**Closed-loop stepper motor with encoder and holding brake, 86 mm frame (NEMA 34)**

**Who and why**
- Builders of small CNC machines need an axis motor that reports lost steps and holds a hanging load when power fails.
- Our customer is a stepper-motor maker. 10,000 a year, middle price.
- Its presses free one finished piece a stroke. Bench adjustment must stay short.

**Performance**
- 12 N m holding torque, speed to 1,800 rpm, 200 full steps a turn
- Shaft load: 290 N across at mid-shaft, 225 N along it either way
- With power off, the brake holds 4 N m, also when worn; the held shaft rocks less than 1° each way
- The brake releases hot, on 24 V less 10%

**Must fit**
- Four M6 bolts on a 69.6 mm square, put in from the motor's side; 60 mm register in the machine
- Customers' pulleys: 14 mm shaft standing out 38 mm, 5 × 5 × 25 mm key, M5 thread in the end
- Existing drive: 80 V, 6 A a phase; 5 V encoder with 1,000 lines, two channels with complements, no index, 15-pin plug

**Size and mass**
- At most 215 mm behind the mounting face
- Nothing more than 65 mm from the shaft axis on the cable side
- At most 7 kg

**Environment and service**
- Dry indoor machine, up to 40 °C, no coolant spray
- Cables are changed without opening the motor
- The brake is changed without disturbing the encoder, and its dust must not reach the encoder

## Design

**What the axis asks**

The hard cases are 12 N m from an 86 mm frame, a side load just ahead of a very small air gap, and a brake that wears beside an optical encoder. Stations below are measured rearward from the mounting face.

**Getting 12 N m out of the frame**

1. *The stator is the body.* A separate case with 2.5 mm walls would take 2.5 of the 6.5 mm yoke. I leave the sheets uncased, painted and clamped between two brackets. The copper heat, about 2 × 6² × 0.5 Ω = 36 W cold and 47 W at 100 °C, leaves through them directly.

2. *Four short rotor modules.* A 48 × 20.2 mm ring magnet has a face of 1,489 mm². A 10.5 mm core has 51.8π × 10.5 = 1,709 mm² of surface, so the two match. One magnet between two 45 mm cores would feed 7,323 mm² each and leave the teeth weakly magnetised. Each module is therefore core, 2 mm magnet, core. Like poles face each other between modules.

3. *Teeth.* Fifty rotor teeth give 360 / (4 × 50) = 1.8° a step. The eight stator poles carry six teeth each at 6.9°, against the rotor's 7.2°, which softens the detent. The tab in the rotor sheet stands a quarter pitch off a tooth, so a core turned over is offset by 3.6°. One sheet serves both polarities.

4. *Windings.* Each pole has 28 turns of 1.12 mm wire, and four coils in series make a phase. Film liners and moulded end insulators separate copper from steel. A ring board joins the sixteen coil ends, so nobody splices leads.

**Keeping a 0.1 mm gap**

5. *Centre on the bore.* The rotor is 51.8 mm in a 52 mm bore. Locating the brackets by their tie screws would allow 0.25 mm of shift in the 4.5 mm holes, more than the gap. Each bracket instead has a 51.98 mm spigot, turned together with its bearing seat. Nominal shift is 0.01 mm. The bearing's seat can add 0.018 mm, its clearance 0.017 mm and the belt's bending 290 × 29.5 × 115.5² / (15.6 × 193,000 × 7,854) = 0.005 mm. The 0.05 mm left must cover the spigots' tolerance and the rotor's runout, still to be worked out.

6. *Hone and grind.* Stamped sheets alone won't hold this gap. Both are stamped at 51.9 mm; the bonded stator is then honed and the assembled rotor ground on its journals.

7. *Four M4 × 120 tie screws.* At 2 N m each clamps about 2 / (0.2 × 0.004) = 2,500 N. Friction at the rims then holds 10,000 × 0.15 × 0.04 = 60 N m against 12.

**Carrying the belt**

8. *Bearings.* A 6203 stands at 4.5 mm and a 6202 at 120.5 mm, 115.5 mm between centres. The front one carries 290 × 145 / 115.5 = 364 N, the rear one 74 N, against static ratings of about 4,700 and 3,700 N. The front bearing takes thrust both ways and the rear one floats on a wave washer, so heat can lengthen the rotor. Forward thrust goes through the shaft's collar. Rearward thrust goes through the ring's grip on its m5 journal, about 0.1 × 21 MPa × π × 17 × 12 mm = 1,300 N at 7 µm interference, then through a circlip into the bracket.

9. *Shaft.* Stainless 303 is barely magnetic; plain steel would bridge the magnets. The keyways are its weak sections. Beside the output key an 11 mm circle of steel is left: torsion is 12,000 / 261 = 46 MPa and bending 290 × 6 / 131 = 13 MPa, together 81 MPa. Beside the brake's key 8.5 mm is left, and 6.1 N m, the brake's torque at friction 0.4, gives √3 × 6,100 / 121 = 87 MPa. The steel yields at 190 MPa or more. In fatigue, the sharp step at 4 mm sees 290 × 23 / 269 = 25 MPa of bending and 12,000 / 538 = 22 MPa of torsion; tripled for the notch, together 137 MPa against about 200 MPa.

**Brake dust and the encoder**

10. *Encoder first, brake last.* With the brake next to the motor, the encoder's leads would have to pass it, and changing the brake would mean removing the encoder. I put the encoder in its own housing at 135 mm and the brake behind a partition. A 14 × 22 × 4 mm lip seal closes the shaft hole. The brake's three screw holes and the hole for its coil's plug would let dust in whenever the brake is off. The screw holes therefore end blind, with 1.4 mm of metal left, and a rubber collar round the coil's socket, 7 mm high in a 6.4 mm gap, seals the fourth hole against the encoder board.

11. *Encoder.* The code disc runs in a 1.8 mm fork with 0.65 mm each side. Two pegs place the read head on the rear bracket. A line driver on the board, not in the model yet, is to make the complementary signals.

**Holding with power off**

12. *Size of the brake.* Six springs of 47 N press a disc with a mean radius of 27 mm: 2 × 283 × 0.027 × 0.3 = 4.6 N m. Holding the motor's full 12 N m would take about 740 N of spring, more than the 610 N I estimate for this magnet when hot. I keep the smaller brake.

13. *A closed unit.* Three turned spacers set the gap to 0.15–0.2 mm, carry the counter plate and stop the armature from turning. The brake is gauged on the bench and mounts with three M4 screws. A potted plug connects its coil as it slides on.

14. *Rock.* The disc must float on its spline. Play of 0.16 mm at 10 mm radius gives 0.46° each way, and the armature's notches can add 0.17°.

**Reaching bolts and cables**

15. *Recessed corners.* Each long corner is cut back 14 mm. That leaves 5.7 mm round each bolt's centre, enough for a 10 mm socket head.

16. *One opening for three plugs.* Soldered cables would mean opening the motor to change them. Phase, encoder and brake sockets instead face one opening across the seam at 135 mm, under a moulded cable block. A rib in the block clamps both jackets into a rubber grommet.

**Making**

- Brackets, housing and cover: A380 die castings. At 10,000 a year dies pay, and joint faces, registers, seats, openings and holes are machined. Walls need draft and machining stock.
- Stator and rotor sheets: stamped from M400-50A, each from its own strip. Cutting the rotor from the stator's slug would save steel, but the press frees only one piece a stroke.
- Insulators, lead sleeve and cable block: moulded in PA6-GF30 V0. Grommet: moulded NBR.
- Shaft, brake body and spacers: turned steel. Rotor spacer and encoder hub: turned aluminium.
- Armature and counter plate: blanked DC01, ground flat. Brake hub: sintered. Friction disc: hot-pressed phenolic. Brake springs: coiled spring steel.
- Slot liners and labels: die-cut polyester film. Both boards: FR4.
- Bought: bearings, magnets, circlip, wave washer, seal, rubber collar, code disc, read head, connectors, cables, keys and screws.

**Assembly and service**

1. Bond, paint and hone the stator; fit liners and insulators; wind, varnish and solder on the ring board.
2. Stack and bond the rotor, press on its spacer, grind and magnetise. Press on the rear bearing, then the front bracket with its bearing.
3. Join rear bracket, washer, stator and rotor; tighten the tie screws.
4. Set the code disc on a shim, fit the reader, then the housing with its seal.
5. Fit the brake hub, the closed brake and the cover.
6. Plug in the cables, close the block, and test with a drive.

To change the brake, lower or prop any hanging load, which nothing else holds, then remove the cover and three screws. The brake's service sheet, still to be written, must open with this warning. The encoder stays in place behind its closed partition. Only the collar's cup round the coil's socket is bare, and it is wiped clean before the new brake slides on.

**Check against the brief**

- 12 N m holding: to be tested. I estimate 12 to 13 N m. If it falls short, the stack must grow, for which 0.7 kg is left, enough for about 14 mm.
- 1,800 rpm: to be tested. About 0.9 N m should remain there.
- Shaft loads: strength met at 290 N across and 225 N along, by the working above. That the rotor stays clear isn't shown until the gap's tolerances are added up.
- Brake 4 N m when worn: to be tested. At a 0.35 mm gap it works out at 4.4 N m if friction is at least 0.3.
- Release hot at 21.6 V: to be tested. The estimate is 610 N of pull against 283 N when new. At a 0.4 mm gap, just past the change limit, it is only 280 N against 265 N.
- Rock below 1°: met as drawn, 0.63°. Spline tolerance and wear may add 0.13 mm of play at most; the one must be set and the other measured.
- Length behind the face: met, 192.4 of 215 mm, over the cover's screw heads.
- Cable side: met, 57.8 of 65 mm from the axis over the cable block. The motor cable's bend reaches 60 + 3.25 = 63.3 mm as routed, and must be tied no wider.
- Mass: met on estimate, 6.3 of 7 kg (stator 3.0, rotor 1.65, castings with the parts fixed in them 0.8, brake 0.75, cable parts 0.1).
- Bolts, register, shaft and drive connections: met, with 6.5 mm holes on 69.6 mm, a 59.98 mm register, a 13.99 × 38 mm shaft with its key and M5 thread, and a 15-pin plug; only the complements wait for the line driver.
- Steps and encoder lines: met, 200 and 1,000.
- Cable and brake changes: met, but the two cables are changed as a pair, since they share one closed grommet.
- Brake dust: partition and seal fitted, and closed also while the brake is changed; to be tested over life.
- 40 °C surroundings: to be tested. The read head's limit is 100 °C; if it is passed, the standstill current must be cut.
- Short bench adjustment: to be tested. The brake's spacers are matched to its disc, and the code disc is set on a shim.
- Middle price: not costed; the parts must be priced at 10,000 a year.

A hanging load must be sized by the brake, not by the motor's 12 N m, or it falls when power fails. With a twofold margin that is 4 / 2 = 2 N m at the shaft, which the nameplate states and the data sheet must repeat; an axis with more must have a counterweight or a second brake. The load must also stay below the motor's torque at lifting speed, about 0.9 N m at 1,800 rpm, or it runs down with the power on.

Weak spots: the output shaft has no outer seal, so it suits only a dry machine. The tight journals and warm shaft use nearly all of the bearings' clearance, so the journal band must be held. Even within it, a journal 15 µm over size in a ring 8 µm under widens the front raceway by about 23 × 17 / 24.4 = 16 µm. C3 bearings can have as little as 11 µm, so both are C4, with at least 18 µm. That leaves 2 µm cold, which a hot shaft can use up. This stays open: the top of the journal band must come down or the bearings go to C5, and they must then be run hot on the largest journals before release.

design.py (build123d, millimetres) builds the pieces and their assembly, and ends with product, the parts list, where each made piece names the folder of its shop programs. Its other words: bodies: what moves as one, the first standing still; joins: how the copies of a body hold; joints: a tree, each at 0 in the pose drawn; after: joints that move first; flexible: thin and springy; stops: copies that meet at the end of a range; springs: their two ends; cables: drawn only; order: each copy with the way it comes from, and how far; show: about six seconds of the product at work; stands: false if it is held, hung or bolted down; mounted: what a wall, door or bench holds; part_of: the larger machine; in_place: wound, tied or threaded where it sits; yearly: how many are made in a year; spec: the ratings, loads, sizes and flows of such a product; drives: what moves each axis; tools: tool points with their payload; tolerances: datums, sizes and fits that matter, by piece. Part 1 of 2:

FILE: design.py
"""NEMA 34 closed-loop hybrid stepper motor, 12 N m, with optical encoder and power-off brake.

The motor's own frame: z runs rearward from the mounting face, x toward the cable block, y up.
"""

from functools import cache
from math import cos, pi, radians, sin, sqrt, tan

from build123d import *


# Frame: a square with recessed corners, in five sections
FRAME, RECESS, LOBE_R, HOLLOW_R = 86, 14, 4, 6
FRONT_L, STATOR_L, REAR_L, HOUSING_L, COVER_L = 19.5, 98, 17.5, 22, 33
STATOR_Z = FRONT_L
REAR_Z = STATOR_Z + STATOR_L
HOUSING_Z = REAR_Z + REAR_L
COVER_Z = HOUSING_Z + HOUSING_L
BODY_L = COVER_Z + COVER_L
TIE_AT, COVER_SCREW_AT = (38.5, 25), (25, 38.5)  # each set forms a pinwheel, one lobe of every corner
TIE_NOTCH_W, TIE_NOTCH_DEPTH = 9, 4
COVER_NOTCH_AT, COVER_NOTCH_L, COVER_NOTCH_R = (35, 21.7), 6.5, 2.5
SEAM_AT, SEAM_W, SEAM_DEPTH, SEAM_R = 17.5, 2, 0.3, 2  # two shallow seams along each side of the stator
COVER_DIAGONAL = 79.4  # inside, from corner to corner: leaves a wall between each notch and the brake
CLEAR = {2.5: 2.7, 3: 3.4, 4: 4.5}
TAP_DRILL = {2.5: 2.05, 3: 2.5, 4: 3.3, 5: 4.2}
LEAD_IN = 0.3

# Mounting face and shaft end: frame and bolt square of NEMA 34, key to DIN 6885
FLANGE_T, BOLT_SQUARE, BOLT_D = 10, 69.6, 6.5
PILOT_D, PILOT_H, PILOT_RECESS_D = 59.98, 1.6, 47
SHAFT_D, SHAFT_OUT = 13.99, 38
KEY_W, KEY_L, KEY_FLOOR, KEY_ANGLE = 5, 25, 4, 90
END_THREAD, END_THREAD_L, END_DRILL_L = 5, 10, 13
KEY_TIE_AT, KEY_TIE_W, KEY_TIE_T = 23.5, 2.5, 1

# Die castings
WALL, DRAFT, CORE_DRAFT, STOCK, ROOT_R = 2.5, 1, 2, 0.5, 0.8
FRONT_WALL, FRONT_FLOOR = 3.5, 4.5
HUB_WALL, RIB_W, SPIGOT_H = 3, 4, 1.5
REGISTER_D, REGISTER_H, REGISTER_DEPTH, FIT = 82, 1.5, 1.8, 0.1
SEAT_X, SEAT_WALL_X = 42.4, 38.3  # both faces of the wall under the cable block; its draft is milled off
FRONT_HOLE_D, REAR_HOLE_D, HOUSING_HOLE_D = 21, 16.5, 16.5  # a press sleeve passes the first
SEAL_D, SEAL_L, SEAL_LIP_D, SEAL_BOSS_D, SEAL_BOSS_H = 22, 4, 13.6, 29, 3  # shaft seal 14 x 22 x 4 in an H8 seat: keeps the brake's dust from the encoder
# One opening under the cable block, cut from both sides of the seam, bares all three sockets.
WINDOW_W, WINDOW_FROM, WINDOW_TO, WINDOW_FLOOR_X, WINDOW_R, NOTCH_R = 21, 8, 31.4, 26, 3.2, 2.2
FRONT_RELIEF_D, REAR_RELIEF_D, RELIEF_H = 32, 26, 1
TIE_THREAD_L, TIE_DRILL_L, COVER_THREAD_L, COVER_DRILL_L, PEG_HOLE_L = 8, 10, 8.5, 10.5, 1.5
TIE_SCREW_L, COVER_SCREW_L, LONG_SCREW_THREAD = 120, 40, 20

# Stator
SHEET, POLES, POLE_TEETH, POLE_PITCH = 0.5, 8, 6, 6.9
# The bonded stator is honed to H6, and the assembled rotor is ground on its journals; each loses 0.05 a side from the stamped size.
BORE_D, AIR_GAP, SPIGOT_D = 52, 0.1, 51.98
STAMPED_D = BORE_D - AIR_GAP
POLE_W, SHOE_BACK, YOKE_IN, SLOT_MOUTH, SLOT_R = 10, 28.5, 36.5, 3.4, 0.5
STATOR_GAP_W, TOOTH_H = 1.9, 1  # half-round gaps, here and on the rotor: the teeth widen from their tips and carry the flux
STATOR_SHEETS = round(STATOR_L / SHEET)  # nominal: the stack is gauged under pressure, and sheets are added or dropped until it is within 0.25
LINER_T, LINER_R, LINER_LIP, LINER_PLAY, LINER_OUT = 0.35, 0.5, 10, 0.02, 2  # the film stands out of both ends of the stack
INSULATOR_T, INSULATOR_WALL, INSULATOR_H, GUARD_W = 2.5, 1.2, 8.3, 19
POST_D, POST_AT, POST_FROM, POST_H = 4.2, 38.4, LINER_OUT + 0.3, 10.5
PEG_D, PEG_AT, PEG_H, PEG_HOLE = 1.6, 37.6, 2.2, 1.8
COIL_FROM, COIL_TO, COIL_BUILD, COIL_END, WIRE_D = 29.3, 35.7, (5.3, 6.9), 5.8, 1.12
RING_Z, BOARD_T, RING_BORE, RING_FLAT, RING_OUT = REAR_Z + POST_H, 1.6, 56, 27.2, 37.4
PAD_AT, TAIL_ANGLE, TAIL_HOLE = 34.5, 17, 1.3
PHASE_SOCKET, PHASE_PLUG = (9.9, 15.65, 4.4), (7.65, 12.85, 4.2)  # Micro-Fit 3.0, one row of four; the plug by what stands out
PHASE_PITCH, PHASE_PIN_BACK, PHASE_PIN_L, PHASE_PEG_BACK, PHASE_PEG_Y, PHASE_PEG_HOLE = 3, 8.9, 3.2, 4.6, 2.35, 3
SILO_W, SILO_L, CORE_IN, LATCH_W, LATCH_T, CATCH_BACK, CATCH_H = 2.4, 6.35, 1.5, 3.4, 1, 3.6, 1.2

# Rotor and bearings
ROTOR_TEETH, ROTOR_GAP_W, ROTOR_TOOTH_H = 50, 2, 1.1
MODULES, CORE_L, MAGNET_L, MAGNET_D, MAGNET_BORE = 4, 10.5, 2, 48, 20.2  # a thicker magnet saturates the teeth and costs torque
CORE_SHEETS, MODULE_L = round(CORE_L / SHEET), 2 * CORE_L + MAGNET_L  # cores are gauged and matched to within 0.5 over all eight
ROTOR_Z = STATOR_Z + (STATOR_L - MODULES * MODULE_L) / 2
CORE_BORE, CORE_SEAT_D, TAB_W, TAB_WAY_FLOOR = 20, 19.96, 4, 8.8
TAB_TIP, TAB_PLAY = 8.9, 0.05
COLLAR_D, COLLAR_L = 21.8, 6  # the front bearing stops on one side of it, the first core on the other
SPACER_D, SPACER_BORE, SPACER_L = 27, 19.9, 4.5
FRONT_BEARING, REAR_BEARING = (17, 24.4, 40, 12), (15, 21.4, 35, 11)  # 6203, 6202: bore, inner ring, outside, width
BEARING_FIT, KEY_FIT = 0.01, 0.03  # m5 on the shaft, H7 in the brackets; keyways P9
JOURNAL_BAND = [-0.003, 0.005]  # m5, about the size as drawn: the front bearing's grip takes the rearward thrust
BALL_R, RACE_DEPTH, SHIELD_GAP = 3, 0.6, 0.25
FRONT_BEARING_Z = ROTOR_Z - COLLAR_L - FRONT_BEARING[3]
ROTOR_END = ROTOR_Z + MODULES * MODULE_L
REAR_BEARING_Z = ROTOR_END + COLLAR_L
JOURNAL_END = REAR_BEARING_Z + REAR_BEARING[3] + 1  # ends inside the bracket, so that the encoder's hub can be set 2 either way
CIRCLIP_D, CIRCLIP_T, CIRCLIP_GROOVE_W, CIRCLIP_BACK, CIRCLIP_LUG, CIRCLIP_EYE = 42.5, 1.75, 1.85, 3.9, 5.8, 2.5  # DIN 472, bore 40
CIRCLIP_Z = FRONT_BEARING_Z + FRONT_BEARING[3]  # the front bearing takes thrust both ways, the rear one floats
WAVE_D, WAVE_BORE, WAVE_T, WAVE_GAP, WAVE_PRESS = 34.4, 28, 0.4, 1.5, 0.2

# Encoder
HEAD_Z = HOUSING_Z + REGISTER_H
HEAD_W, HEAD_FROM, HEAD_TO, HEAD_H = 26.7, 20, 36, 10
FORK_AT, FORK_GAP, FORK_TO = 4.9, 1.8, 26.2
HEAD_SCREWS, HEAD_PEGS, HEAD_PEG_D = [(-10.4, 29.5), (10.4, 29.5)], [(-7, 33.5), (7, 33.5)], 2
PIN_ROW, PIN_PITCH, PIN_W, PIN_HOLE = 34, 2.54, 0.64, 1
HEAD_WASHER_D, HEAD_WASHER_T, DISC_PLAY = 6, 0.5, 0.04
DISC_D, DISC_T, HUB_D, HUB_BORE, HUB_L, HUB_FLANGE_D, HUB_FLANGE_T, SET_SCREW_AT = 50.6, 0.5, 22, 14.02, 9, 27, 2, 5.7
HUB_Z = HEAD_Z + FORK_AT - DISC_T / 2 - HUB_FLANGE_T
BOARD_Z, BOARD_W, BOARD_FROM, BOARD_TO = HEAD_Z + HEAD_H, 36, 12.5, 37
ARM_FROM, ARM_TO, BOARD_CORNER, TONGUE_W, TONGUE_TO = 17, -19, 17, 19.1, 41.8  # the board reaches round the hub and into the opening
STANDOFF_AT, STANDOFF_D = (32, -15), 5.1
BOARD_SCREWS = [*HEAD_SCREWS, STANDOFF_AT]
SOCKET_X, SOCKET_L, SOCKET_H, SOCKET_PITCH, SOCKET_ENDS = 41, 4.05, 4.25, 1.25, 4.5  # JST GH, by its mouth
PLUG_ENDS, PLUG_H, PLUG_IN, PLUG_OUT = 2.5, 2.8, 3.2, 2.5
ENCODER_WAYS, ENCODER_SOCKET_Y, BRAKE_WAYS, BRAKE_SOCKET_Y = 6, 3.5, 2, -6

# Brake. It holds 2 faces x 283 N x 27 mm x friction: its rated 4.5 N m at 0.3, and 6.1 at the lining's usual 0.4.
# At 120 C on 21.6 V the magnet pulls 610 N across the new gap, 420 across 0.3, and 280 across 0.4, where the springs give 265.
BRAKE_Z, BRAKE_D, BRAKE_BORE, BRAKE_BODY_L, BRAKE_PILOT_H = COVER_Z + REGISTER_H, 76, 22, 17.5, 5
POLE_Z = BRAKE_Z + BRAKE_BODY_L
GROOVE_IN, GROOVE_OUT, GROOVE_DEPTH = 19, 29, 13
BRAKE_CIRCLE, SPRING_CIRCLE, BRAKE_BOSS_D, BRAKE_BOSS_H, HEAD_NOTCH_W = 34, 33.5, 8.3, 8.5, 8.5
BRAKE_THREAD_L, BRAKE_DRILL_L = 8.5, 10.5  # blind, so that the partition stays closed with the brake off
BRAKE_SCREW_ANGLES, SPACER_ANGLES, SPRING_ANGLES = (30, 150, 270), (90, 210, 330), (0, 60, 120, 180, 240, 300)
SPRING_D, SPRING_WIRE, SPRING_COILS, SPRING_FREE, POCKET_D, POCKET_DEPTH = 6, 1, 7, 16.2, 6.5, 12
BRAKE_GAP, ARMATURE_T, LINING_T, PLATE_T = 0.15, 3.9, 3.5, 2.9  # spacers are matched to the disc for a gap of 0.15 to 0.2
LINING_D, LINING_IN, LINING_RELIEF, ARMATURE_BORE, PLATE_BORE = 60, 48, 0.3, 23, 36
BRAKE_SPACER_D, BRAKE_SPACER_L = 7, BRAKE_GAP + ARMATURE_T + LINING_T
BRAKE_SPACER_BORE, ARMATURE_NOTCH_W = 3.2, BRAKE_SPACER_D + 0.2
SPACER_FOOT_D, SPACER_FOOT_L, SPACER_SEAT_D, SPACER_SEAT_L = 4.94, 3, 5, 3.5
PLATE_THREAD_L, PLATE_DRILL_L, COUNTERSINK_D = 11.5, 14, 6.72  # M3, ISO 10642
ARMATURE_Z = POLE_Z + BRAKE_GAP
PLATE_Z = ARMATURE_Z + ARMATURE_T + LINING_T
BRAKE_COIL_Z = POLE_Z - GROOVE_DEPTH
BRAKE_LEAD_AT, BRAKE_LEAD_D, SLEEVE_L, SLEEVE_WAY, SLEEVE_TAPER, GATE_FLAT = (24, 0), 9, 13.8, (1.8, 4.2), 3, 0.4
COIL_PLUG, COIL_PIN_L, COIL_TAIL_L, COIL_PIN_IN, COIL_SOCKET_H = (PIN_PITCH, 2 * PIN_PITCH), 6, 3, 3.8, 5  # 2.54 pin header and socket
COIL_PLUG_Z = BOARD_Z + BOARD_T + COIL_SOCKET_H - COIL_PIN_IN + COIL_PIN_L
SOCKET_COLLAR_D, SOCKET_COLLAR_BORE = 13, 10  # the lead sleeve passes inside it
SPLINE_TEETH, SPLINE_R, SPLINE_ROOT, SPLINE_TIP, SPLINE_FLANK = 16, 10, 9.25, 10.6, 30  # 8 MPa on the lining's flanks at 4.5 N m
SPLINE_PLAY, SPLINE_CLEAR = 0.16, 0.2  # the held shaft rocks half a degree each way
BRAKE_HUB_Z, BRAKE_HUB_L, NECK_D, NECK_L, SPLINE_LEAD, PUNCH_LAND = 172, 12, 18, 5, 0.6, 0.3  # the neck keeps the hub clear of the magnet's flux
TAIL_D, TAIL_BORE, PRESSED_BORE, TAIL_END, CENTRE_L = 11.02, 11, 10.8, 186.6, 2.5
BRAKE_KEY_W, BRAKE_KEY_L, BRAKE_KEY_FLOOR, BRAKE_KEYWAY_W, BRAKE_KEYWAY_TOP = 4, 10, 3, 4.01, 7.3  # DIN 6885, JS9 in the hub
CLIP_GROOVE_D, CLIP_D, CLIP_T, CLIP_GROOVE_W, CLIP_PLAY = 9, 18.5, 1.1, 1.15, 0.1
CLIP_Z = BRAKE_HUB_Z + BRAKE_HUB_L + CLIP_PLAY

# Cable block, cables and labels
BLOCK_L, BLOCK_W, BLOCK_SIDE_H, BLOCK_H = 33, 36, 6.6, 15.4
BLOCK_TOP_FROM, BLOCK_TOP_TO, BLOCK_TOP_W, BLOCK_WALL = 0.6, 27.5, 25, 2
BLOCK_SCREWS = [(along, across) for along in (7.5, 25) for across in (-14, 14)]
BLOCK_POCKET_W, BLOCK_FLOOR = 6.6, 5.8
CABLE_Y, CABLE_H, MOTOR_CABLE_D, ENCODER_CABLE_D = 5.3, 5.6, 6.5, 6
GROMMET_NOSE, GROMMET_FLANGE, GROMMET_SADDLE = (1.5, 20.6, 10.4), (2.2, 23, 11.8), (2.6, 18, 4)  # length, width, height
GROMMET_BACK = GROMMET_NOSE[0] + GROMMET_FLANGE[0]
SQUEEZE, GROMMET_GRIP = 0.6, 0.7  # higher than its pocket, and bored under the cables: the rubber gives 10 to 25%
CLAMP_T, CLAMP_BITE = 1.5, 0.8  # a rib presses both jackets into the saddle
LABEL_T, LABEL_W, LABEL_R = 0.15, 27, 1.5
NAMEPLATE_L, NAMEPLATE_Z, CAUTION_L, CAUTION_AT = 53, 74.7, 17, (6, 10.5)
DSUB_AT, DSUB_ANGLE, DSUB_W, DSUB_H, DSUB_L, THUMBSCREW_Y = (-6, 104), -53, 34, 15, 46, 12.5

MIN_Z = (Align.CENTER, Align.CENTER, Align.MIN)
MIN_X = (Align.MIN, Align.CENTER)


def polar(radius, angle):
    return radius * cos(radians(angle)), radius * sin(radians(angle))


def pinwheel(at):
    x, y = at
    return [(x, y), (-y, x), (-x, -y), (y, -x)]


TIE_SCREWS, COVER_SCREWS = pinwheel(TIE_AT), pinwheel(COVER_SCREW_AT)
FRONT_TIE_SCREWS = [(x, -y) for x, y in TIE_SCREWS]  # the front bracket faces the other way
BRAKE_SCREWS = [polar(BRAKE_CIRCLE, a) for a in BRAKE_SCREW_ANGLES]
SPACERS = [polar(BRAKE_CIRCLE, a) for a in SPACER_ANGLES]
SPRINGS = [polar(SPRING_CIRCLE, a) for a in SPRING_ANGLES]
HALF_SLOT = 180 / POLES
POSTS = [polar(POST_AT, HALF_SLOT * (2 * k + 1)) for k in range(POLES)]
PEGS = [polar(PEG_AT, HALF_SLOT * (2 * k + 1)) for k in range(POLES)]
PHASE_PINS = [(RING_OUT - PHASE_PIN_BACK, PHASE_PITCH * (k - 1.5)) for k in range(4)]  # A-, A+, B-, B+
PHASE_PEGS = [(RING_OUT - PHASE_PEG_BACK, y) for y in (-PHASE_PEG_Y, PHASE_PEG_Y)]
COIL_PINS = [(BRAKE_LEAD_AT[0], BRAKE_LEAD_AT[1] + y) for y in (-PIN_PITCH / 2, PIN_PITCH / 2)]
SEAL_AT = HOUSING_L - WALL - SEAL_BOSS_H
FRONT_SEAT_DEPTH = STATOR_Z - FRONT_BEARING_Z
REAR_SEAT_DEPTH = REAR_BEARING_Z + REAR_BEARING[3] + WAVE_GAP - REAR_Z
SHAFT_STEPS = [  # diameter, from, to
    (SHAFT_D, -SHAFT_OUT, FRONT_BEARING_Z - 0.5),
    (FRONT_BEARING[0] + BEARING_FIT, FRONT_BEARING_Z - 0.5, ROTOR_Z - COLLAR_L),
    (COLLAR_D, ROTOR_Z - COLLAR_L, ROTOR_Z),
    (CORE_SEAT_D, ROTOR_Z, REAR_BEARING_Z),
    (REAR_BEARING[0] + BEARING_FIT, REAR_BEARING_Z, JOURNAL_END),
    (SHAFT_D, JOURNAL_END, BRAKE_HUB_Z),
    (TAIL_D, BRAKE_HUB_Z, TAIL_END),
]
STATOR_GAPS = [360 / POLES * pole + POLE_PITCH * (k + 1 - POLE_TEETH / 2) for pole in range(POLES) for k in range(POLE_TEETH - 1)]
# The tab stands a quarter pitch off a tooth, so a core that is turned over is offset by half a pitch, 3.6 degrees.
ROTOR_GAPS = [360 / ROTOR_TEETH * (k + 0.25) for k in range(ROTOR_TEETH)]
ROTOR_D = BORE_D - 2 * AIR_GAP
TAIL_ANGLES = [360 / POLES * pole + a for pole in range(POLES) for a in (-TAIL_ANGLE, TAIL_ANGLE)]
BRAKE_KEY_Z = BRAKE_HUB_Z + (BRAKE_HUB_L - BRAKE_KEY_L) / 2
KEYWAYS = [  # width, floor, from, to
    (KEY_W - KEY_FIT, KEY_FLOOR, -SHAFT_OUT - KEY_W, KEY_L - SHAFT_OUT),
    (TAB_W, TAB_WAY_FLOOR, ROTOR_Z - COLLAR_L / 2, REAR_BEARING_Z + TAB_W),
    (BRAKE_KEY_W - KEY_FIT, BRAKE_KEY_FLOOR, BRAKE_KEY_Z, BRAKE_KEY_Z + BRAKE_KEY_L),
]
HEAD_PINS = [(PIN_PITCH * (k - 2), PIN_ROW) for k in range(5)]


# Shared features


def drafted(sketch, start, end, angle):
    """The sketch raised from one height to another, narrowing by the draft angle."""
    with BuildPart() as prism:
        extrude(sketch, abs(end - start), dir=(0, 0, 1), taper=angle)
        if end < start:
            mirror(about=Plane.XY, mode=Mode.REPLACE)
    return prism.part.moved(Pos(0, 0, start))


def boss(diameter, start, end, angle=CORE_DRAFT):
    with BuildSketch() as plan:
        Circle(diameter / 2)
    return drafted(plan.sketch, start, end, angle)


def turned(profile):
    """The profile of (radius, height) points revolved about z."""
    with BuildPart() as body:
        with BuildSketch(Plane.XZ):
            Polygon(*profile, align=None)
        revolve(axis=Axis.Z)
    return body.part


def ring(outside, bore, start, end, edge=0):
    with BuildPart() as body:
        with BuildSketch(Plane.XY.offset(start)):
            Circle(outside / 2)
            Circle(bore / 2, mode=Mode.SUBTRACT)
        extrude(amount=end - start)
        if edge:
            chamfer(body.edges().filter_by(GeomType.CIRCLE), edge)
    return body.part


def facing(face, spigot_d, spigot_end):
    """What a facing cut takes off a casting, leaving a spigot with a lead-in."""
    way, r = (1 if spigot_end > face else -1), spigot_d / 2
    clear = spigot_end + way * 2 * STOCK
    return turned([(FRAME, face), (r, face), (r, spigot_end - way * LEAD_IN), (r - LEAD_IN, spigot_end), (0, spigot_end), (0, clear), (FRAME, clear)])


def seat(diameter, mouth, floor):
    """A bored seat with a lead-in at its mouth."""
    r = diameter / 2
    return turned([(0, mouth), (r + LEAD_IN, mouth), (r, mouth + LEAD_IN), (r, floor), (0, floor)])


def tapped(size, mouth, thread_l, drill_l):
    """A blind tapped hole that ends in its drill's point."""
    r = TAP_DRILL[size] / 2
    steps = [(0, 0), (size / 2, 0), (size / 2, thread_l), (r, thread_l), (r, drill_l), (0, drill_l + r * tan(radians(20)))]
    return turned([(radius, mouth + depth) for radius, depth in steps])


def frame_outline(inset=0):
    half, inner = FRAME / 2 - inset, FRAME / 2 - RECESS - inset
    with BuildSketch() as plan:
        Rectangle(2 * half, 2 * inner)
        Rectangle(2 * inner, 2 * half)
        fillet(plan.vertices().group_by(lambda v: round(abs(v.X) + abs(v.Y), 3))[-1], max(LOBE_R - inset, 2))
        fillet([v for v in plan.vertices() if abs(abs(v.X) - abs(v.Y)) < 0.01], HOLLOW_R + inset)
    return plan.sketch


def room_outline(wall, hollow_lobes=(), thick_side=False, diagonal=0):
    """The inside of a casting: an octagon, which runs on into the lobes that carry no screw."""
    half, inner = FRAME / 2 - wall, FRAME / 2 - RECESS - wall
    with BuildSketch() as plan:
        RegularPolygon(half, 8, major_radius=False, rotation=HALF_SLOT)
        if diagonal:
            Rectangle(diagonal, diagonal, rotation=45, mode=Mode.INTERSECT)
        for x, y in hollow_lobes:
            size = (half, inner) if abs(x) > abs(y) else (inner, half)
            Rectangle(*size, align=[Align.MIN if v > 0 else Align.MAX for v in (x, y)])
        if thick_side:
            with Locations((SEAT_WALL_X, 0)):
                Rectangle(FRAME, FRAME, align=MIN_X, mode=Mode.SUBTRACT)
        fillet(plan.vertices(), 2.5)
    return plan.sketch


def bearing_hub(bearing, floor):
    """A tube for the bearing, with a rib toward each pole; the ribs' tips centre it in the stator's bore."""
    tip = -SPIGOT_H - STOCK
    spread = 2 * (floor - tip) * tan(radians(CORE_DRAFT))
    with BuildSketch() as rib:
        RectangleRounded(SPIGOT_D + 2 * STOCK + spread, RIB_W + spread, 1)
    with BuildPart() as hub:
        add(boss(bearing[2] + 2 * HUB_WALL + spread, floor, tip))
        with PolarLocations(0, POLES // 2, angular_range=180):
            add(drafted(rib.sketch, floor, tip, CORE_DRAFT))
    return hub.part


def side_cuts(station):
    """The milled seat of the cable block, and its two tapped holes."""
    side = Plane.YZ.offset(SEAT_X)
    with BuildPart() as cuts:
        with BuildSketch(side):
            Rectangle(FRAME, FRAME)
        extrude(amount=2)
        with BuildSketch(side):
            with Locations(*block_holes(station)):
                Circle(3 / 2)
        extrude(amount=SEAT_WALL_X - SEAT_X - 1)
    return cuts.part


def block_holes(station):
    """The block's screws, as (y, z), in the casting that starts at this station."""
    return [(y, REAR_Z + z - station) for z, y in BLOCK_SCREWS if 0 < REAR_Z + z - station < REAR_L]


# Die castings: each has its open rim at z = 0


def floor_edges(casting, floor):
    return [edge for edge in casting.edges() if abs(edge.center().Z - floor) < 0.001 and edge.bounding_box().size.Z < 0.01]


@cache
def front_casting():
    ear, face, floor = FRONT_L - FLANGE_T, FRONT_L + STOCK, FRONT_L - FRONT_FLOOR
    with BuildSketch() as flange:
        RectangleRounded(FRAME, FRAME, LOBE_R)
    with BuildSketch() as notch:
        with Locations((TIE_AT[0] + TIE_NOTCH_W / 2, -TIE_AT[1])):
            SlotCenterToCenter(TIE_NOTCH_W, TIE_NOTCH_W)
    with BuildPart() as casting:
        add(drafted(flange.sketch, ear, face, DRAFT))
        add(drafted(frame_outline(), ear, -STOCK, DRAFT))
        add(boss(PILOT_D + 2 * STOCK, face, FRONT_L + PILOT_H))
        add(boss(PILOT_RECESS_D, FRONT_L + PILOT_H, FRONT_L, 20), mode=Mode.SUBTRACT)
        with PolarLocations(0, 4):
            add(drafted(notch.sketch, face, FRONT_L - TIE_NOTCH_DEPTH, CORE_DRAFT), mode=Mode.SUBTRACT)
        with GridLocations(BOLT_SQUARE, BOLT_SQUARE, 2, 2):
            add(boss(BOLT_D - STOCK, face, ear), mode=Mode.SUBTRACT)
        add(drafted(room_outline(FRONT_WALL, [(x, -y) for x, y in COVER_SCREWS]), -STOCK, floor, CORE_DRAFT), mode=Mode.SUBTRACT)
        add(bearing_hub(FRONT_BEARING, floor))
        fillet(floor_edges(casting.part, floor), ROOT_R)
        add(boss(FRONT_BEARING[2] - STOCK, -SPIGOT_H - STOCK, FRONT_SEAT_DEPTH - STOCK), mode=Mode.SUBTRACT)
        add(boss(FRONT_RELIEF_D, FRONT_SEAT_DEPTH - STOCK, FRONT_SEAT_DEPTH + RELIEF_H, 10), mode=Mode.SUBTRACT)
        add(boss(FRONT_HOLE_D, FRONT_SEAT_DEPTH + RELIEF_H, FRONT_L), mode=Mode.SUBTRACT)
    return casting.part


def make_front_bracket():
    with BuildPart() as bracket:
        add(front_casting())
        add(facing(0, SPIGOT_D, -SPIGOT_H), mode=Mode.SUBTRACT)
        add(seat(FRONT_BEARING[2] + BEARING_FIT, -SPIGOT_H, FRONT_SEAT_DEPTH), mode=Mode.SUBTRACT)
        add(ring(CIRCLIP_D, FRONT_RELIEF_D, STATOR_Z - CIRCLIP_Z - CIRCLIP_GROOVE_W, STATOR_Z - CIRCLIP_Z), mode=Mode.SUBTRACT)
        add(facing(FRONT_L, PILOT_D, FRONT_L + PILOT_H), mode=Mode.SUBTRACT)
        with GridLocations(BOLT_SQUARE, BOLT_SQUARE, 2, 2):
            Hole(BOLT_D / 2)
        with Locations(*FRONT_TIE_SCREWS):
            Hole(CLEAR[4] / 2)
    return bracket.part


@cache
def rear_casting():
    back, floor = REAR_L + STOCK, REAR_L - WALL
    with BuildPart() as casting:
        add(drafted(frame_outline(), -STOCK, back, DRAFT))
        add(boss(REGISTER_D + 2 * STOCK, back, back + REGISTER_H))
        add(drafted(room_outline(WALL, COVER_SCREWS, thick_side=True), -STOCK, floor, CORE_DRAFT), mode=Mode.SUBTRACT)
        add(bearing_hub(REAR_BEARING, floor))
        fillet(floor_edges(casting.part, floor), ROOT_R)
        add(boss(REAR_BEARING[2] - STOCK, -SPIGOT_H - STOCK, REAR_SEAT_DEPTH - STOCK), mode=Mode.SUBTRACT)
        add(boss(REAR_RELIEF_D, REAR_SEAT_DEPTH - STOCK, REAR_SEAT_DEPTH + RELIEF_H, 10), mode=Mode.SUBTRACT)
        add(boss(REAR_HOLE_D, REAR_SEAT_DEPTH + RELIEF_H, back + REGISTER_H), mode=Mode.SUBTRACT)
    return casting.part


def make_rear_bracket():
    back = REAR_L + REGISTER_H
    with BuildPart() as bracket:
        add(rear_casting())
        add(facing(0, SPIGOT_D, -SPIGOT_H), mode=Mode.SUBTRACT)
        add(seat(REAR_BEARING[2] + BEARING_FIT, -SPIGOT_H, REAR_SEAT_DEPTH), mode=Mode.SUBTRACT)
        add(facing(REAR_L, REGISTER_D - FIT, back), mode=Mode.SUBTRACT)
        add(side_cuts(REAR_Z), mode=Mode.SUBTRACT)
        with BuildSketch(Plane.XY.offset(WINDOW_FROM)):  # room for the phase socket and its plug's latch
            with Locations((WINDOW_FLOOR_X, 0)):
                RectangleRounded(FRAME, WINDOW_W, WINDOW_R, align=MIN_X)
        extrude(amount=REAR_L, mode=Mode.SUBTRACT)
        with Locations(*TIE_SCREWS):  # M4 for the tie screw, and M3 from behind for the housing
            add(tapped(4, 0, TIE_THREAD_L, TIE_DRILL_L), mode=Mode.SUBTRACT)
            Hole(3 / 2)
        with Locations(*BOARD_SCREWS):
            Hole(2.5 / 2)
        with Locations(*[(x, y, back) for x, y in HEAD_PEGS]):
            Hole(HEAD_PEG_D / 2, PEG_HOLE_L)
    return bracket.part


@cache
def housing_casting():
    back, floor = HOUSING_L + STOCK, HOUSING_L - WALL
    top = back + REGISTER_H + BRAKE_PILOT_H
    with BuildPart() as casting:
        add(drafted(frame_outline(), -STOCK, back, DRAFT))
        add(boss(REGISTER_D + 2 * STOCK, back, back + REGISTER_H))
        add(boss(BRAKE_BORE + 2 * STOCK, back + REGISTER_H, top))
        add(drafted(room_outline(WALL, thick_side=True), -STOCK, floor, CORE_DRAFT), mode=Mode.SUBTRACT)
        with Locations(*BRAKE_SCREWS):
            add(boss(BRAKE_BOSS_D, floor, floor - BRAKE_BOSS_H))
        add(boss(SEAL_BOSS_D, floor, SEAL_AT, 10))
        fillet(floor_edges(casting.part, floor), ROOT_R)
        add(boss(SEAL_D - STOCK, SEAL_AT, SEAL_AT + SEAL_L - STOCK), mode=Mode.SUBTRACT)
        add(boss(HOUSING_HOLE_D, floor, top), mode=Mode.SUBTRACT)
    return casting.part


def make_encoder_housing():
    back = HOUSING_L + REGISTER_H
    r = (REGISTER_D - FIT) / 2
    with BuildPart() as housing:
        add(housing_casting())
        split(bisect_by=Plane.XY)
        add(seat(REGISTER_D, 0, REGISTER_DEPTH), mode=Mode.SUBTRACT)
        add(facing(back, BRAKE_BORE - FIT, back + BRAKE_PILOT_H), mode=Mode.SUBTRACT)
        add(turned([(FRAME, HOUSING_L), (r, HOUSING_L), (r, back - LEAD_IN), (r - LEAD_IN, back), (FRAME, back)]), mode=Mode.SUBTRACT)
        add(seat(SEAL_D, SEAL_AT, SEAL_AT + SEAL_L), mode=Mode.SUBTRACT)
        add(side_cuts(HOUSING_Z), mode=Mode.SUBTRACT)
        with BuildSketch(Plane.YZ.offset(SEAT_X)):  # open to the rim, so that it passes over the board's tongue
            RectangleRounded(WINDOW_W, 2 * (WINDOW_TO - REAR_L), NOTCH_R)
        extrude(amount=SEAT_WALL_X - SEAT_X - 1, mode=Mode.SUBTRACT)
        with Locations(*TIE_SCREWS):
            Hole(CLEAR[3] / 2)
        with Locations(*[Location((x, y, HOUSING_L), (180, 0, 0)) for x, y in COVER_SCREWS]):
            add(tapped(3, 0, COVER_THREAD_L, COVER_DRILL_L), mode=Mode.SUBTRACT)
        with Locations(*[Location((x, y, back), (180, 0, 0)) for x, y in BRAKE_SCREWS]):
            add(tapped(4, 0, BRAKE_THREAD_L, BRAKE_DRILL_L), mode=Mode.SUBTRACT)
        with Locations(BRAKE_LEAD_AT):
            Hole(BRAKE_LEAD_D / 2)
    return housing.part


def make_shaft_seal():
    """A rubber-covered case with one springless lip, which points toward the brake."""
    case, lip, root = SEAL_D / 2, SEAL_LIP_D / 2, SHAFT_D / 2 + 1
    return turned([(root, 0), (case, 0), (case, SEAL_L - LEAD_IN), (case - LEAD_IN, SEAL_L), (case - 1.2, SEAL_L), (case - 1.2, 1.2),
                   (root + 1, 1.2), (lip + 0.7, SEAL_L - 0.4), (lip, SEAL_L - 1), (root, 1.2)])


@cache
def cover_casting():
    with BuildPart() as casting:
        add(drafted(frame_outline(), -STOCK, COVER_L, DRAFT))
        fillet(casting.edges().group_by(Axis.Z)[-1], 0.6)
        add(drafted(room_outline(WALL, diagonal=COVER_DIAGONAL), -STOCK, COVER_L - WALL, CORE_DRAFT), mode=Mode.SUBTRACT)
        fillet(floor_edges(casting.part, COVER_L - WALL), ROOT_R)
    return casting.part


def make_brake_cover():
    with BuildPart() as cover:
        add(cover_casting())
        split(bisect_by=Plane.XY)
        add(seat(REGISTER_D, 0, REGISTER_DEPTH), mode=Mode.SUBTRACT)
        with BuildSketch():  # notches over the heads of the housing's screws
            with PolarLocations(0, 4):
                with Locations(COVER_NOTCH_AT):
                    RectangleRounded(RECESS, RECESS, COVER_NOTCH_R, align=Align.MIN)
        extrude(amount=COVER_NOTCH_L, mode=Mode.SUBTRACT)
        with Locations(*COVER_SCREWS):
            Hole(CLEAR[3] / 2)
    return cover.part


# Stator


def slot_side(inset=0):
    """Half a winding slot that lies along x: behind the shoe, the pole's two roots, and the corner of the yoke."""
    side, back, yoke = POLE_W / 2 + inset, SHOE_BACK + inset, YOKE_IN - inset
    points = [(back, LINER_LIP), (back, side), (yoke, side), (yoke, yoke * tan(radians(HALF_SLOT)))]
    return [tuple(Vector(p).rotate(Axis.Z, -HALF_SLOT))[:2] for p in points]


def both_sides(half):
    return half + [(x, -y) for x, y in half[-2::-1]]


def slot_outline():
    """A winding slot, with the mouth that lets the winder's needle in."""
    tip = (SHOE_BACK - SLOT_MOUTH / 2 * sin(radians(HALF_SLOT))) / cos(radians(HALF_SLOT))
    return both_sides([(BORE_D / 2 - 2, -SLOT_MOUTH / 2), (tip, -SLOT_MOUTH / 2), *slot_side()[1:]])


def make_stator_lamination():
    with BuildSketch() as slot:
        Polygon(*slot_outline(), align=None)
        fillet(slot.vertices(), SLOT_R)
    with BuildSketch() as seams:
        with Locations((FRAME / 2, -SEAM_AT), (FRAME / 2, SEAM_AT)):
            Polygon((-SEAM_DEPTH, 0), (SEAM_DEPTH, -SEAM_W), (SEAM_DEPTH, SEAM_W), align=None)
        fillet(seams.vertices().group_by(Axis.X)[0], SEAM_R)
    with BuildPart() as sheet:
        with BuildSketch():
            add(frame_outline())
            with PolarLocations(0, 4):
                add(seams.sketch, mode=Mode.SUBTRACT)
            Circle(BORE_D / 2, mode=Mode.SUBTRACT)
            with PolarLocations(0, POLES, HALF_SLOT):
                add(slot.sketch, mode=Mode.SUBTRACT)
            with Locations(*[Location(polar(BORE_D / 2, a), a) for a in STATOR_GAPS]):
                SlotOverall(2 * TOOTH_H, STATOR_GAP_W, mode=Mode.SUBTRACT)
            with Locations(*TIE_SCREWS):
                Circle(CLEAR[4] / 2, mode=Mode.SUBTRACT)
        extrude(amount=SHEET)
    return sheet.part


def make_slot_liner():
    outer, inner = both_sides(slot_side(LINER_PLAY)), both_sides(slot_side(LINER_PLAY + LINER_T))
    with BuildPart() as liner:
        with BuildSketch():
            with BuildLine():
                FilletPolyline(*outer, radius=LINER_R + LINER_T)
                FilletPolyline(*inner, radius=LINER_R)
                Line(outer[0], inner[0])
                Line(outer[-1], inner[-1])
            make_face()
        extrude(amount=STATOR_L + 2 * LINER_OUT, dir=(0, 0, 1))
    return liner.part


def make_coil_insulator():
    """Wall, bridges and guards close round the liners' ends, which locate it."""
    with BuildSketch() as outside:
        RegularPolygon(YOKE_IN + INSULATOR_WALL, POLES, major_radius=False, rotation=HALF_SLOT)
    with BuildSketch() as inside:
        RegularPolygon(YOKE_IN + INSULATOR_H * tan(radians(DRAFT)), POLES, major_radius=False, rotation=HALF_SLOT)
    with BuildSketch() as guard:
        with Locations((SHOE_BACK - INSULATOR_WALL / 2, 0)):
            Rectangle(INSULATOR_WALL, GUARD_W)
    with BuildPart() as bridge:  # lies on a pole's end, rounded for the wire
        with BuildSketch(Plane.YZ.offset(SHOE_BACK - 0.5)) as section:
            Rectangle(POLE_W, INSULATOR_T, align=(Align.CENTER, Align.MIN))
            fillet(section.vertices().group_by(Axis.Y)[-1], 1)
        extrude(amount=YOKE_IN - SHOE_BACK + 1)
    with BuildPart() as insulator:
        add(drafted(outside.sketch, 0, INSULATOR_H, DRAFT))
        add(drafted(inside.sketch, INSULATOR_H, 0, DRAFT), mode=Mode.SUBTRACT)
        with PolarLocations(0, POLES):
            add(bridge.part)
            add(drafted(guard.sketch, 0, INSULATOR_H, DRAFT))
        with Locations(*POSTS):  # each post stops a liner and carries the ring board
            add(boss(POST_D, POST_FROM, POST_H, DRAFT))
        with Locations(*PEGS):
            add(boss(PEG_D, POST_H, POST_H + PEG_H, DRAFT))
    return insulator.part


def make_coil():
    """28 turns round a pole that lies along x, with both ends led to the ring board; z = 0 is the stack's middle.

    Within a phase, every second coil is wound the other way round.
    """
    length, width = STATOR_L + 2 * INSULATOR_T, POLE_W + 2 * (LINER_PLAY + LINER_T)
    with BuildPart() as coil:
        for x, build in zip((COIL_FROM, COIL_TO), COIL_BUILD):
            with BuildSketch(Plane.YZ.offset(x)):
                RectangleRounded(width + 2 * build, length + 2 * COIL_END, COIL_END + 1)
        loft(ruled=True)
        with BuildSketch(Plane.YZ):
            RectangleRounded(width, length, 1.2)
        extrude(amount=FRAME, mode=Mode.SUBTRACT)
        with Locations(*[(*polar(PAD_AT, a), STATOR_L / 2) for a in (-TAIL_ANGLE, TAIL_ANGLE)]):
            Cylinder(WIRE_D / 2, POST_H + BOARD_T + 1, align=MIN_Z)
    return coil.part


def make_ring_board():
    with BuildSketch() as bore:
        Circle(RING_BORE / 2)
        with Locations((RING_FLAT, 0)):
            Rectangle(RING_BORE, RING_BORE, align=MIN_X, mode=Mode.SUBTRACT)
    with BuildPart() as board:
        with BuildSketch():
            RegularPolygon(RING_OUT, POLES, major_radius=False, rotation=HALF_SLOT)
            add(bore.sketch, mode=Mode.SUBTRACT)
        extrude(amount=BOARD_T)
        with Locations(*PEGS):
            Hole(PEG_HOLE / 2)
        with Locations(*[polar(PAD_AT, a) for a in TAIL_ANGLES]):
            Hole(TAIL_HOLE / 2)
        with Locations(*PHASE_PINS):
            Hole(PIN_HOLE / 2)
        with Locations(*PHASE_PEGS):
            Hole(PHASE_PEG_HOLE / 2)
    return board.part


def silos():
    """The phase plug's four noses; two bevels on the first key it."""
    with BuildSketch(Plane.YZ.offset(-SILO_L)) as section:
        with Locations(*[(y, PHASE_SOCKET[2] / 2) for _, y in PHASE_PINS]):
            Rectangle(SILO_W, SILO_W)
        chamfer(section.vertices().group_by(Axis.X)[0], 0.6)
    return section.sketch


def make_phase_socket():
    """x = 0 is its mouth, z = 0 the ring board's face."""
    top, hanging = PHASE_SOCKET[2], (Align.CENTER, Align.CENTER, Align.MAX)
    with BuildPart() as socket:
        Box(*PHASE_SOCKET, align=(Align.MAX, Align.CENTER, Align.MIN))
        extrude(silos(), SILO_L, mode=Mode.SUBTRACT)
        with BuildSketch(Plane.XZ):  # the ramp that the latch catches behind
            Polygon((-CATCH_BACK, top), (0, top), (-CATCH_BACK, top + CATCH_H), align=None)
        extrude(amount=LATCH_W / 4, both=True)
        with Locations(*[(-PHASE_PIN_BACK, y) for _, y in PHASE_PINS]):
            Box(PIN_W, PIN_W, PHASE_PIN_L, align=hanging)
        with Locations(*[(-PHASE_PEG_BACK, y) for _, y in PHASE_PEGS]):
            Cylinder((PHASE_PEG_HOLE - FIT) / 2, PHASE_PIN_L, align=hanging)
    return socket.part


def make_phase_plug():
    length, middle, under = PHASE_PLUG[0], PHASE_SOCKET[2] / 2, PHASE_SOCKET[2] + CATCH_H + FIT
    with BuildPart() as plug:
        with Locations((length / 2, 0, middle)):
            Box(*PHASE_PLUG)
        extrude(silos(), SILO_L)
        with Locations((2 * LATCH_T, 0, middle)):
            Box(LATCH_T, LATCH_W, under - middle, align=MIN_Z)
        with Locations((length, 0, under)):
            Box(length + CATCH_BACK + LATCH_T, LATCH_W, LATCH_T, align=(Align.MAX, Align.CENTER, Align.MIN))
        with Locations(*[(length, y, middle) for _, y in PHASE_PINS]):
            Box(2 * CORE_IN, SILO_W, SILO_W, mode=Mode.SUBTRACT)
    return plug.part


# Rotor


def make_shaft():
    profile = [(0, -SHAFT_OUT)]
    for k, (d, start, end) in enumerate(SHAFT_STEPS):  # a lead-in wherever a part is pushed on
        r = d / 2
        profile += [(r - LEAD_IN, start), (r, start + LEAD_IN)] if k < 2 else [(r, start)]
        profile += [(r, end - LEAD_IN), (r - LEAD_IN, end)] if k > 2 else [(r, end)]
    with BuildPart() as shaft:
        add(turned(profile + [(0, TAIL_END)]))
        add(ring(TAIL_D + 1, CLIP_GROOVE_D, CLIP_Z, CLIP_Z + CLIP_GROOVE_W), mode=Mode.SUBTRACT)
        add(tapped(END_THREAD, -SHAFT_OUT, END_THREAD_L, END_DRILL_L), mode=Mode.SUBTRACT)
        add(turned([(0, TAIL_END), (CENTRE_L * tan(radians(30)), TAIL_END), (0, TAIL_END - CENTRE_L)]), mode=Mode.SUBTRACT)
        for width, floor, start, end in KEYWAYS:
            with BuildSketch(Plane.YZ.offset(floor)):
                with Locations((0, (start + end) / 2)):
                    SlotOverall(end - start, width, rotation=90)
            extrude(amount=CORE_BORE, mode=Mode.SUBTRACT)
    return shaft.part


def make_rotor_lamination():
    with BuildPart() as sheet:
        with BuildSketch():
            Circle(ROTOR_D / 2)
            Circle(CORE_BORE / 2, mode=Mode.SUBTRACT)
            with Locations((TAB_TIP, 0)):
                Rectangle(TAB_W, TAB_W - TAB_PLAY, align=MIN_X)
            with Locations(*[Location(polar(ROTOR_D / 2, a), a) for a in ROTOR_GAPS]):
                SlotOverall(2 * ROTOR_TOOTH_H, ROTOR_GAP_W, mode=Mode.SUBTRACT)
        extrude(amount=SHEET)
    return sheet.part


def make_magnet():
    return ring(MAGNET_D, MAGNET_BORE, 0, MAGNET_L, 0.2)


def make_rotor_spacer():
    """Pressed on behind the last core, it clamps cores and magnets against the shaft's collar, and stays clear of the rear bearing."""
    with BuildPart() as spacer:
        Cylinder(SPACER_D / 2, SPACER_L, align=MIN_Z)
        Hole(SPACER_BORE / 2)
        chamfer(spacer.edges().filter_by(GeomType.CIRCLE).group_by(SortBy.RADIUS)[0], LEAD_IN)
    return spacer.part


def ball_row(bearing, play=0):
    return Solid.make_torus(bearing[1] / 2 - RACE_DEPTH + BALL_R, BALL_R + play, Plane.XY.offset(bearing[3] / 2))


def make_inner_ring(bearing):
    with BuildPart() as inner:
        add(ring(bearing[1], bearing[0], 0, bearing[3]))
        add(ball_row(bearing, BEARING_FIT), mode=Mode.SUBTRACT)
    return inner.part


def make_outer_ring(bearing):
    """With its shields, and the row of balls that runs in the inner ring's raceway."""
    with BuildPart() as outer:
        add(ring(bearing[2], bearing[1] + 2 * SHIELD_GAP, 0, bearing[3]))
        chamfer(outer.edges().filter_by(GeomType.CIRCLE).group_by(SortBy.RADIUS)[-1], LEAD_IN)
        add(ball_row(bearing))
    return outer.part


def make_bearing_circlip():
    """Widest at its back, with an eye for the pliers on each side of the gap."""
    eye_at = (CIRCLIP_D - CIRCLIP_LUG) / 2
    with BuildPart() as circlip:
        with BuildSketch():
            Circle(CIRCLIP_D / 2)
            with Locations((CIRCLIP_BACK / 4, 0)):
                Circle(CIRCLIP_D / 2 - 0.75 * CIRCLIP_BACK, mode=Mode.SUBTRACT)
            with PolarLocations(eye_at + CIRCLIP_LUG / 2, 2, -20, 40, endpoint=True):
                SlotCenterToCenter(CIRCLIP_LUG, CIRCLIP_LUG)
            Circle(CIRCLIP_D / 2, mode=Mode.INTERSECT)
            with PolarLocations(eye_at, 2, -20, 40, endpoint=True):
                Circle(CIRCLIP_EYE / 2, mode=Mode.SUBTRACT)
            Rectangle(CIRCLIP_D, 8, align=MIN_X, mode=Mode.SUBTRACT)
        extrude(amount=CIRCLIP_T)
    return circlip.part


def make_wave_washer():
    rise, steps = WAVE_GAP + WAVE_PRESS - WAVE_T, 36
    rims = [
        Edge.make_spline([Vector(*polar(d / 2, 360 * k / steps), rise * (1 + cos(6 * pi * k / steps)) / 2) for k in range(steps)], periodic=True)
        for d in (WAVE_BORE, WAVE_D)
    ]
    with BuildPart() as washer:
        add(Solid.extrude(Face.make_surface_from_curves(*rims), (0, 0, WAVE_T)))
    return washer.part


def make_output_key():
    with BuildPart() as key:
        with BuildSketch(Plane.YZ):
            Rectangle(KEY_W, KEY_L - KEY_W / 2, align=(Align.CENTER, Align.MIN))
            with Locations((0, KEY_L - KEY_W / 2)):
                Circle(KEY_W / 2)
        extrude(amount=KEY_W)
    return key.part


def make_key_tie():
    """A cable tie round shaft and key, as the motor is shipped."""
    r, top, side = SHAFT_D / 2, KEY_FLOOR + KEY_W, KEY_W / 2
    reach = top**2 + side**2
    span = r * sqrt(reach - r**2)
    x, y = (r**2 * top - span * side) / reach, (r**2 * side + span * top) / reach  # where the strap leaves the shaft
    with BuildSketch() as held:
        Circle(r)
        Polygon((x, -y), (top, -side), (top, side), (x, y), (0, 0), align=None)
    with BuildPart() as tie:
        with BuildSketch():
            offset(held.sketch, KEY_TIE_T)
            add(held.sketch, mode=Mode.SUBTRACT)
        extrude(amount=KEY_TIE_W / 2, both=True)
        with Locations((0, r + 2, 0)):
            Box(4.5, 3.8, 4.5)
    return tie.part


# Encoder


def make_encoder_hub():
    with BuildPart() as hub:
        Cylinder(HUB_FLANGE_D / 2, HUB_FLANGE_T, align=MIN_Z)
        Cylinder((HUB_D - DISC_PLAY) / 2, HUB_L, align=MIN_Z)
        chamfer(hub.edges().group_by(Axis.Z)[-1], LEAD_IN)
        Hole(HUB_BORE / 2)
        chamfer(hub.edges().filter_by(GeomType.CIRCLE).group_by(SortBy.RADIUS)[0], LEAD_IN)
        with BuildSketch(Plane.YZ):
            with Locations((0, SET_SCREW_AT)):
                Circle(3 / 2)
        extrude(amount=HUB_D, mode=Mode.SUBTRACT)
    return hub.part


def make_code_disc():
    return ring(DISC_D, HUB_D, 0, DISC_T)


def make_read_head():
    with BuildPart() as head:
        with Locations((0, (HEAD_FROM + HEAD_TO) / 2)):
            Box(HEAD_W, HEAD_TO - HEAD_FROM, HEAD_H, align=MIN_Z)
        chamfer(head.edges().filter_by(Axis.Z).group_by(Axis.Y)[0], 5)
        with Locations((0, 0, FORK_AT)):
            Box(HEAD_W, 2 * FORK_TO, FORK_GAP, mode=Mode.SUBTRACT)
        with Locations(*HEAD_SCREWS):
            Hole(CLEAR[2.5] / 2)
        with Locations(*HEAD_PEGS):
            add(boss(HEAD_PEG_D - FIT, 0, -0.5))
        with Locations(*[(x, y, HEAD_H) for x, y in HEAD_PINS]):
            Box(PIN_W, PIN_W, BOARD_T + 1.2, align=MIN_Z)
    return head.part


def make_head_washer():
    return ring(HEAD_WASHER_D, CLEAR[2.5], 0, HEAD_WASHER_T)


def make_encoder_board():
    side, tongue = BOARD_W / 2, TONGUE_W / 2
    with BuildPart() as board:
        with BuildSketch() as plan:
            Polygon(
                (-side, BOARD_FROM), (ARM_FROM, BOARD_FROM), (ARM_FROM, ARM_TO), (BOARD_TO + BOARD_CORNER + ARM_TO, ARM_TO), (BOARD_TO, -BOARD_CORNER),
                (BOARD_TO, -tongue), (TONGUE_TO, -tongue), (TONGUE_TO, tongue), (BOARD_TO, tongue),
                (BOARD_TO, BOARD_CORNER), (BOARD_CORNER, BOARD_TO), (-side, BOARD_TO), align=None,
            )
            hollows = [(ARM_FROM, BOARD_FROM, 0), (BOARD_TO, -tongue, 0), (BOARD_TO, tongue, 0)]
            fillet([plan.vertices().sort_by_distance(corner)[0] for corner in hollows], 1)
        extrude(amount=BOARD_T)
        extrude(rim_notches(BRAKE_BOSS_D + 2, BRAKE_SCREW_ANGLES[:1]), BOARD_T, mode=Mode.SUBTRACT)  # one of the housing's bosses passes it
        with Locations(*BOARD_SCREWS):
            Hole(CLEAR[2.5] / 2)
        with Locations(*HEAD_PINS, *COIL_PINS):
            Hole(PIN_HOLE / 2)
    return board.part


def make_board_standoff():
    return ring(STANDOFF_D, CLEAR[2.5], 0, HEAD_H)


def plug_section(ways):
    """The JST GH plug, with the rib that keys it."""
    with BuildSketch(Plane.YZ.offset(-PLUG_IN)) as section:
        with Locations((0, SOCKET_H / 2)):
            Rectangle((ways - 1) * SOCKET_PITCH + PLUG_ENDS, PLUG_H)
            with Locations((0, PLUG_H / 2)):
                Rectangle(2, 0.6)
    return section.sketch


def make_board_socket(ways):
    with BuildPart() as socket:
        Box(SOCKET_L, (ways - 1) * SOCKET_PITCH + SOCKET_ENDS, SOCKET_H, align=(Align.MAX, Align.CENTER, Align.MIN))
        extrude(plug_section(ways), PLUG_IN, mode=Mode.SUBTRACT)
    return socket.part


def make_board_plug(ways):
    with BuildPart() as plug:
        extrude(plug_section(ways), PLUG_IN + PLUG_OUT)
    return plug.part


def make_coil_socket():
    with BuildPart() as socket:
        Box(*COIL_PLUG, COIL_SOCKET_H, align=MIN_Z)
        with BuildSketch():
            with GridLocations(0, PIN_PITCH, 1, 2):
                Rectangle(PIN_W, PIN_W)
        extrude(amount=-COIL_TAIL_L)
        with BuildSketch(Plane.XY.offset(COIL_SOCKET_H)):
            with GridLocations(0, PIN_PITCH, 1, 2):
                Rectangle(PIN_W, PIN_W)
        extrude(amount=0.5 - COIL_SOCKET_H, mode=Mode.SUBTRACT)
    return socket.part


def make_socket_collar():
    """Squeezed between board and partition, it keeps the encoder closed while the brake is off."""
    return ring(SOCKET_COLLAR_D, SOCKET_COLLAR_BORE, 0, HOUSING_Z + HOUSING_L - WALL - BOARD_Z - BOARD_T + SQUEEZE)


def make_coil_plug():
    with BuildPart() as plug:
        Box(*COIL_PLUG, PIN_PITCH, align=MIN_Z)
        with BuildSketch(Plane.XY.offset(-COIL_PIN_L)):
            with GridLocations(0, PIN_PITCH, 1, 2):
                Rectangle(PIN_W, PIN_W)
        extrude(amount=COIL_PIN_L + PIN_PITCH + COIL_TAIL_L)
    return plug.part

# Brake


def make_brake_body():
    with BuildPart() as body:
        add(ring(BRAKE_D, BRAKE_BORE, 0, BRAKE_BODY_L, LEAD_IN))
        add(ring(2 * GROOVE_OUT, 2 * GROOVE_IN, BRAKE_BODY_L - GROOVE_DEPTH, BRAKE_BODY_L), mode=Mode.SUBTRACT)
        with Locations(*[(x, y, BRAKE_BODY_L) for x, y in SPRINGS]):
            Hole(POCKET_D / 2, POCKET_DEPTH)
        with Locations(*[Location((x, y, BRAKE_BODY_L), (180, 0, 0)) for x, y in SPACERS]):
            Cylinder(SPACER_SEAT_D / 2, SPACER_SEAT_L, align=MIN_Z, mode=Mode.SUBTRACT)
            add(tapped(3, 0, PLATE_THREAD_L, PLATE_DRILL_L), mode=Mode.SUBTRACT)
        with Locations(*BRAKE_SCREWS):
            Hole(CLEAR[4] / 2)
        with Locations(BRAKE_LEAD_AT):
            Hole(BRAKE_LEAD_D / 2)
    return body.part


def make_brake_coil():
    return ring(2 * GROOVE_OUT - 0.3, 2 * GROOVE_IN + 0.3, 0, GROOVE_DEPTH - 0.5, LEAD_IN)


def make_lead_sleeve():
    """Carries the coil's plug through the partition, where it clocks the brake; its tapered mouth finds the socket."""
    floor = COIL_PLUG_Z + PIN_PITCH - BRAKE_COIL_Z + SLEEVE_L
    root, spread = (BRAKE_LEAD_D - FIT) / 2, 2 * floor * tan(radians(SLEEVE_TAPER))
    with BuildSketch() as mouth:
        Rectangle(*[side + spread for side in COIL_PLUG])
    with BuildSketch() as way:
        RectangleRounded(*SLEEVE_WAY, 0.5)
    with BuildPart() as sleeve:
        Cone(root - SLEEVE_L * tan(radians(DRAFT / 2)), root, SLEEVE_L, align=MIN_Z)
        chamfer(sleeve.edges().group_by(Axis.Z)[0], LEAD_IN)
        split(bisect_by=Plane((root - GATE_FLAT, 0, SLEEVE_L), z_dir=(-1, 0, tan(radians(DRAFT / 2)))))  # keeps the gate's stub off the hole
        add(drafted(mouth.sketch, 0, floor, SLEEVE_TAPER), mode=Mode.SUBTRACT)
        add(drafted(way.sketch, floor, SLEEVE_L, DRAFT), mode=Mode.SUBTRACT)
    return sleeve.part


def make_brake_spring():
    return ring(SPRING_D, SPRING_D - 2 * SPRING_WIRE, 0, POCKET_DEPTH + BRAKE_GAP)


def make_brake_spacer():
    """Its foot stands in the brake's body, and its shoulder on the poles' face."""
    with BuildPart() as spacer:
        Cylinder(BRAKE_SPACER_D / 2, BRAKE_SPACER_L, align=MIN_Z)
        Cylinder(SPACER_FOOT_D / 2, 2 * SPACER_FOOT_L)
        ends = spacer.edges().group_by(Axis.Z)
        chamfer(ends[0] + ends[-1], LEAD_IN)
        Hole(BRAKE_SPACER_BORE / 2)
    return spacer.part


def rim_notches(width, angles):
    with BuildSketch() as notches:
        with Locations(*[Location(polar(BRAKE_CIRCLE + width / 2, a), a) for a in angles]):
            SlotCenterToCenter(width, width)
    return notches.sketch


def make_armature():
    with BuildPart() as armature:
        add(ring(BRAKE_D, ARMATURE_BORE, 0, ARMATURE_T))
        extrude(rim_notches(ARMATURE_NOTCH_W, SPACER_ANGLES), ARMATURE_T, mode=Mode.SUBTRACT)  # the spacers take its torque
        extrude(rim_notches(HEAD_NOTCH_W, BRAKE_SCREW_ANGLES), ARMATURE_T, mode=Mode.SUBTRACT)
    return armature.part


def make_counter_plate():
    """The screws that mount the closed brake pass its three notches."""
    with BuildPart() as plate:
        add(ring(BRAKE_D, PLATE_BORE, 0, PLATE_T))
        extrude(rim_notches(HEAD_NOTCH_W, BRAKE_SCREW_ANGLES), PLATE_T, mode=Mode.SUBTRACT)
        with Locations(*[(x, y, PLATE_T) for x, y in SPACERS]):
            CounterSinkHole(CLEAR[3] / 2, COUNTERSINK_D / 2, counter_sink_angle=90)
    return plate.part


def spline(play=0, clear=0):
    """Straight-flanked teeth, one of them over the keyway; play widens them, and clear moves roots and tips outward."""
    half = (pi * SPLINE_R / SPLINE_TEETH + play) / 2
    flank = [Vector(r, (r - SPLINE_R) * tan(radians(SPLINE_FLANK)) - half) for r in (SPLINE_ROOT + clear, SPLINE_TIP + clear)]
    tooth = flank + [Vector(p.X, -p.Y) for p in flank[::-1]]
    with BuildSketch() as teeth:
        Polygon(*[p.rotate(Axis.Z, 360 * k / SPLINE_TEETH) for k in range(SPLINE_TEETH) for p in tooth], align=None)
    return teeth.sketch


def pressed_disc(stock):
    """The friction disc, with stock on both of its rubbing faces."""
    with BuildPart() as disc:
        with BuildSketch(Plane.XY.offset(-stock)):
            Circle(LINING_D / 2)
            add(spline(SPLINE_PLAY, SPLINE_CLEAR), mode=Mode.SUBTRACT)
        extrude(amount=LINING_T + 2 * stock)
        add(boss(LINING_IN + 2 * stock, -stock, LINING_RELIEF, 45), mode=Mode.SUBTRACT)
        add(boss(LINING_IN + 2 * stock, LINING_T + stock, LINING_T - LINING_RELIEF, 45), mode=Mode.SUBTRACT)
    return disc.part


def make_friction_disc():
    """Faced to thickness, and changed when the gap has worn to 0.35."""
    return pressed_disc(0)


def keyed_bore():
    with BuildSketch() as hole:
        Circle(PRESSED_BORE / 2)
        Rectangle(BRAKE_KEYWAY_TOP, BRAKE_KEYWAY_W, align=MIN_X)
    return hole.sketch
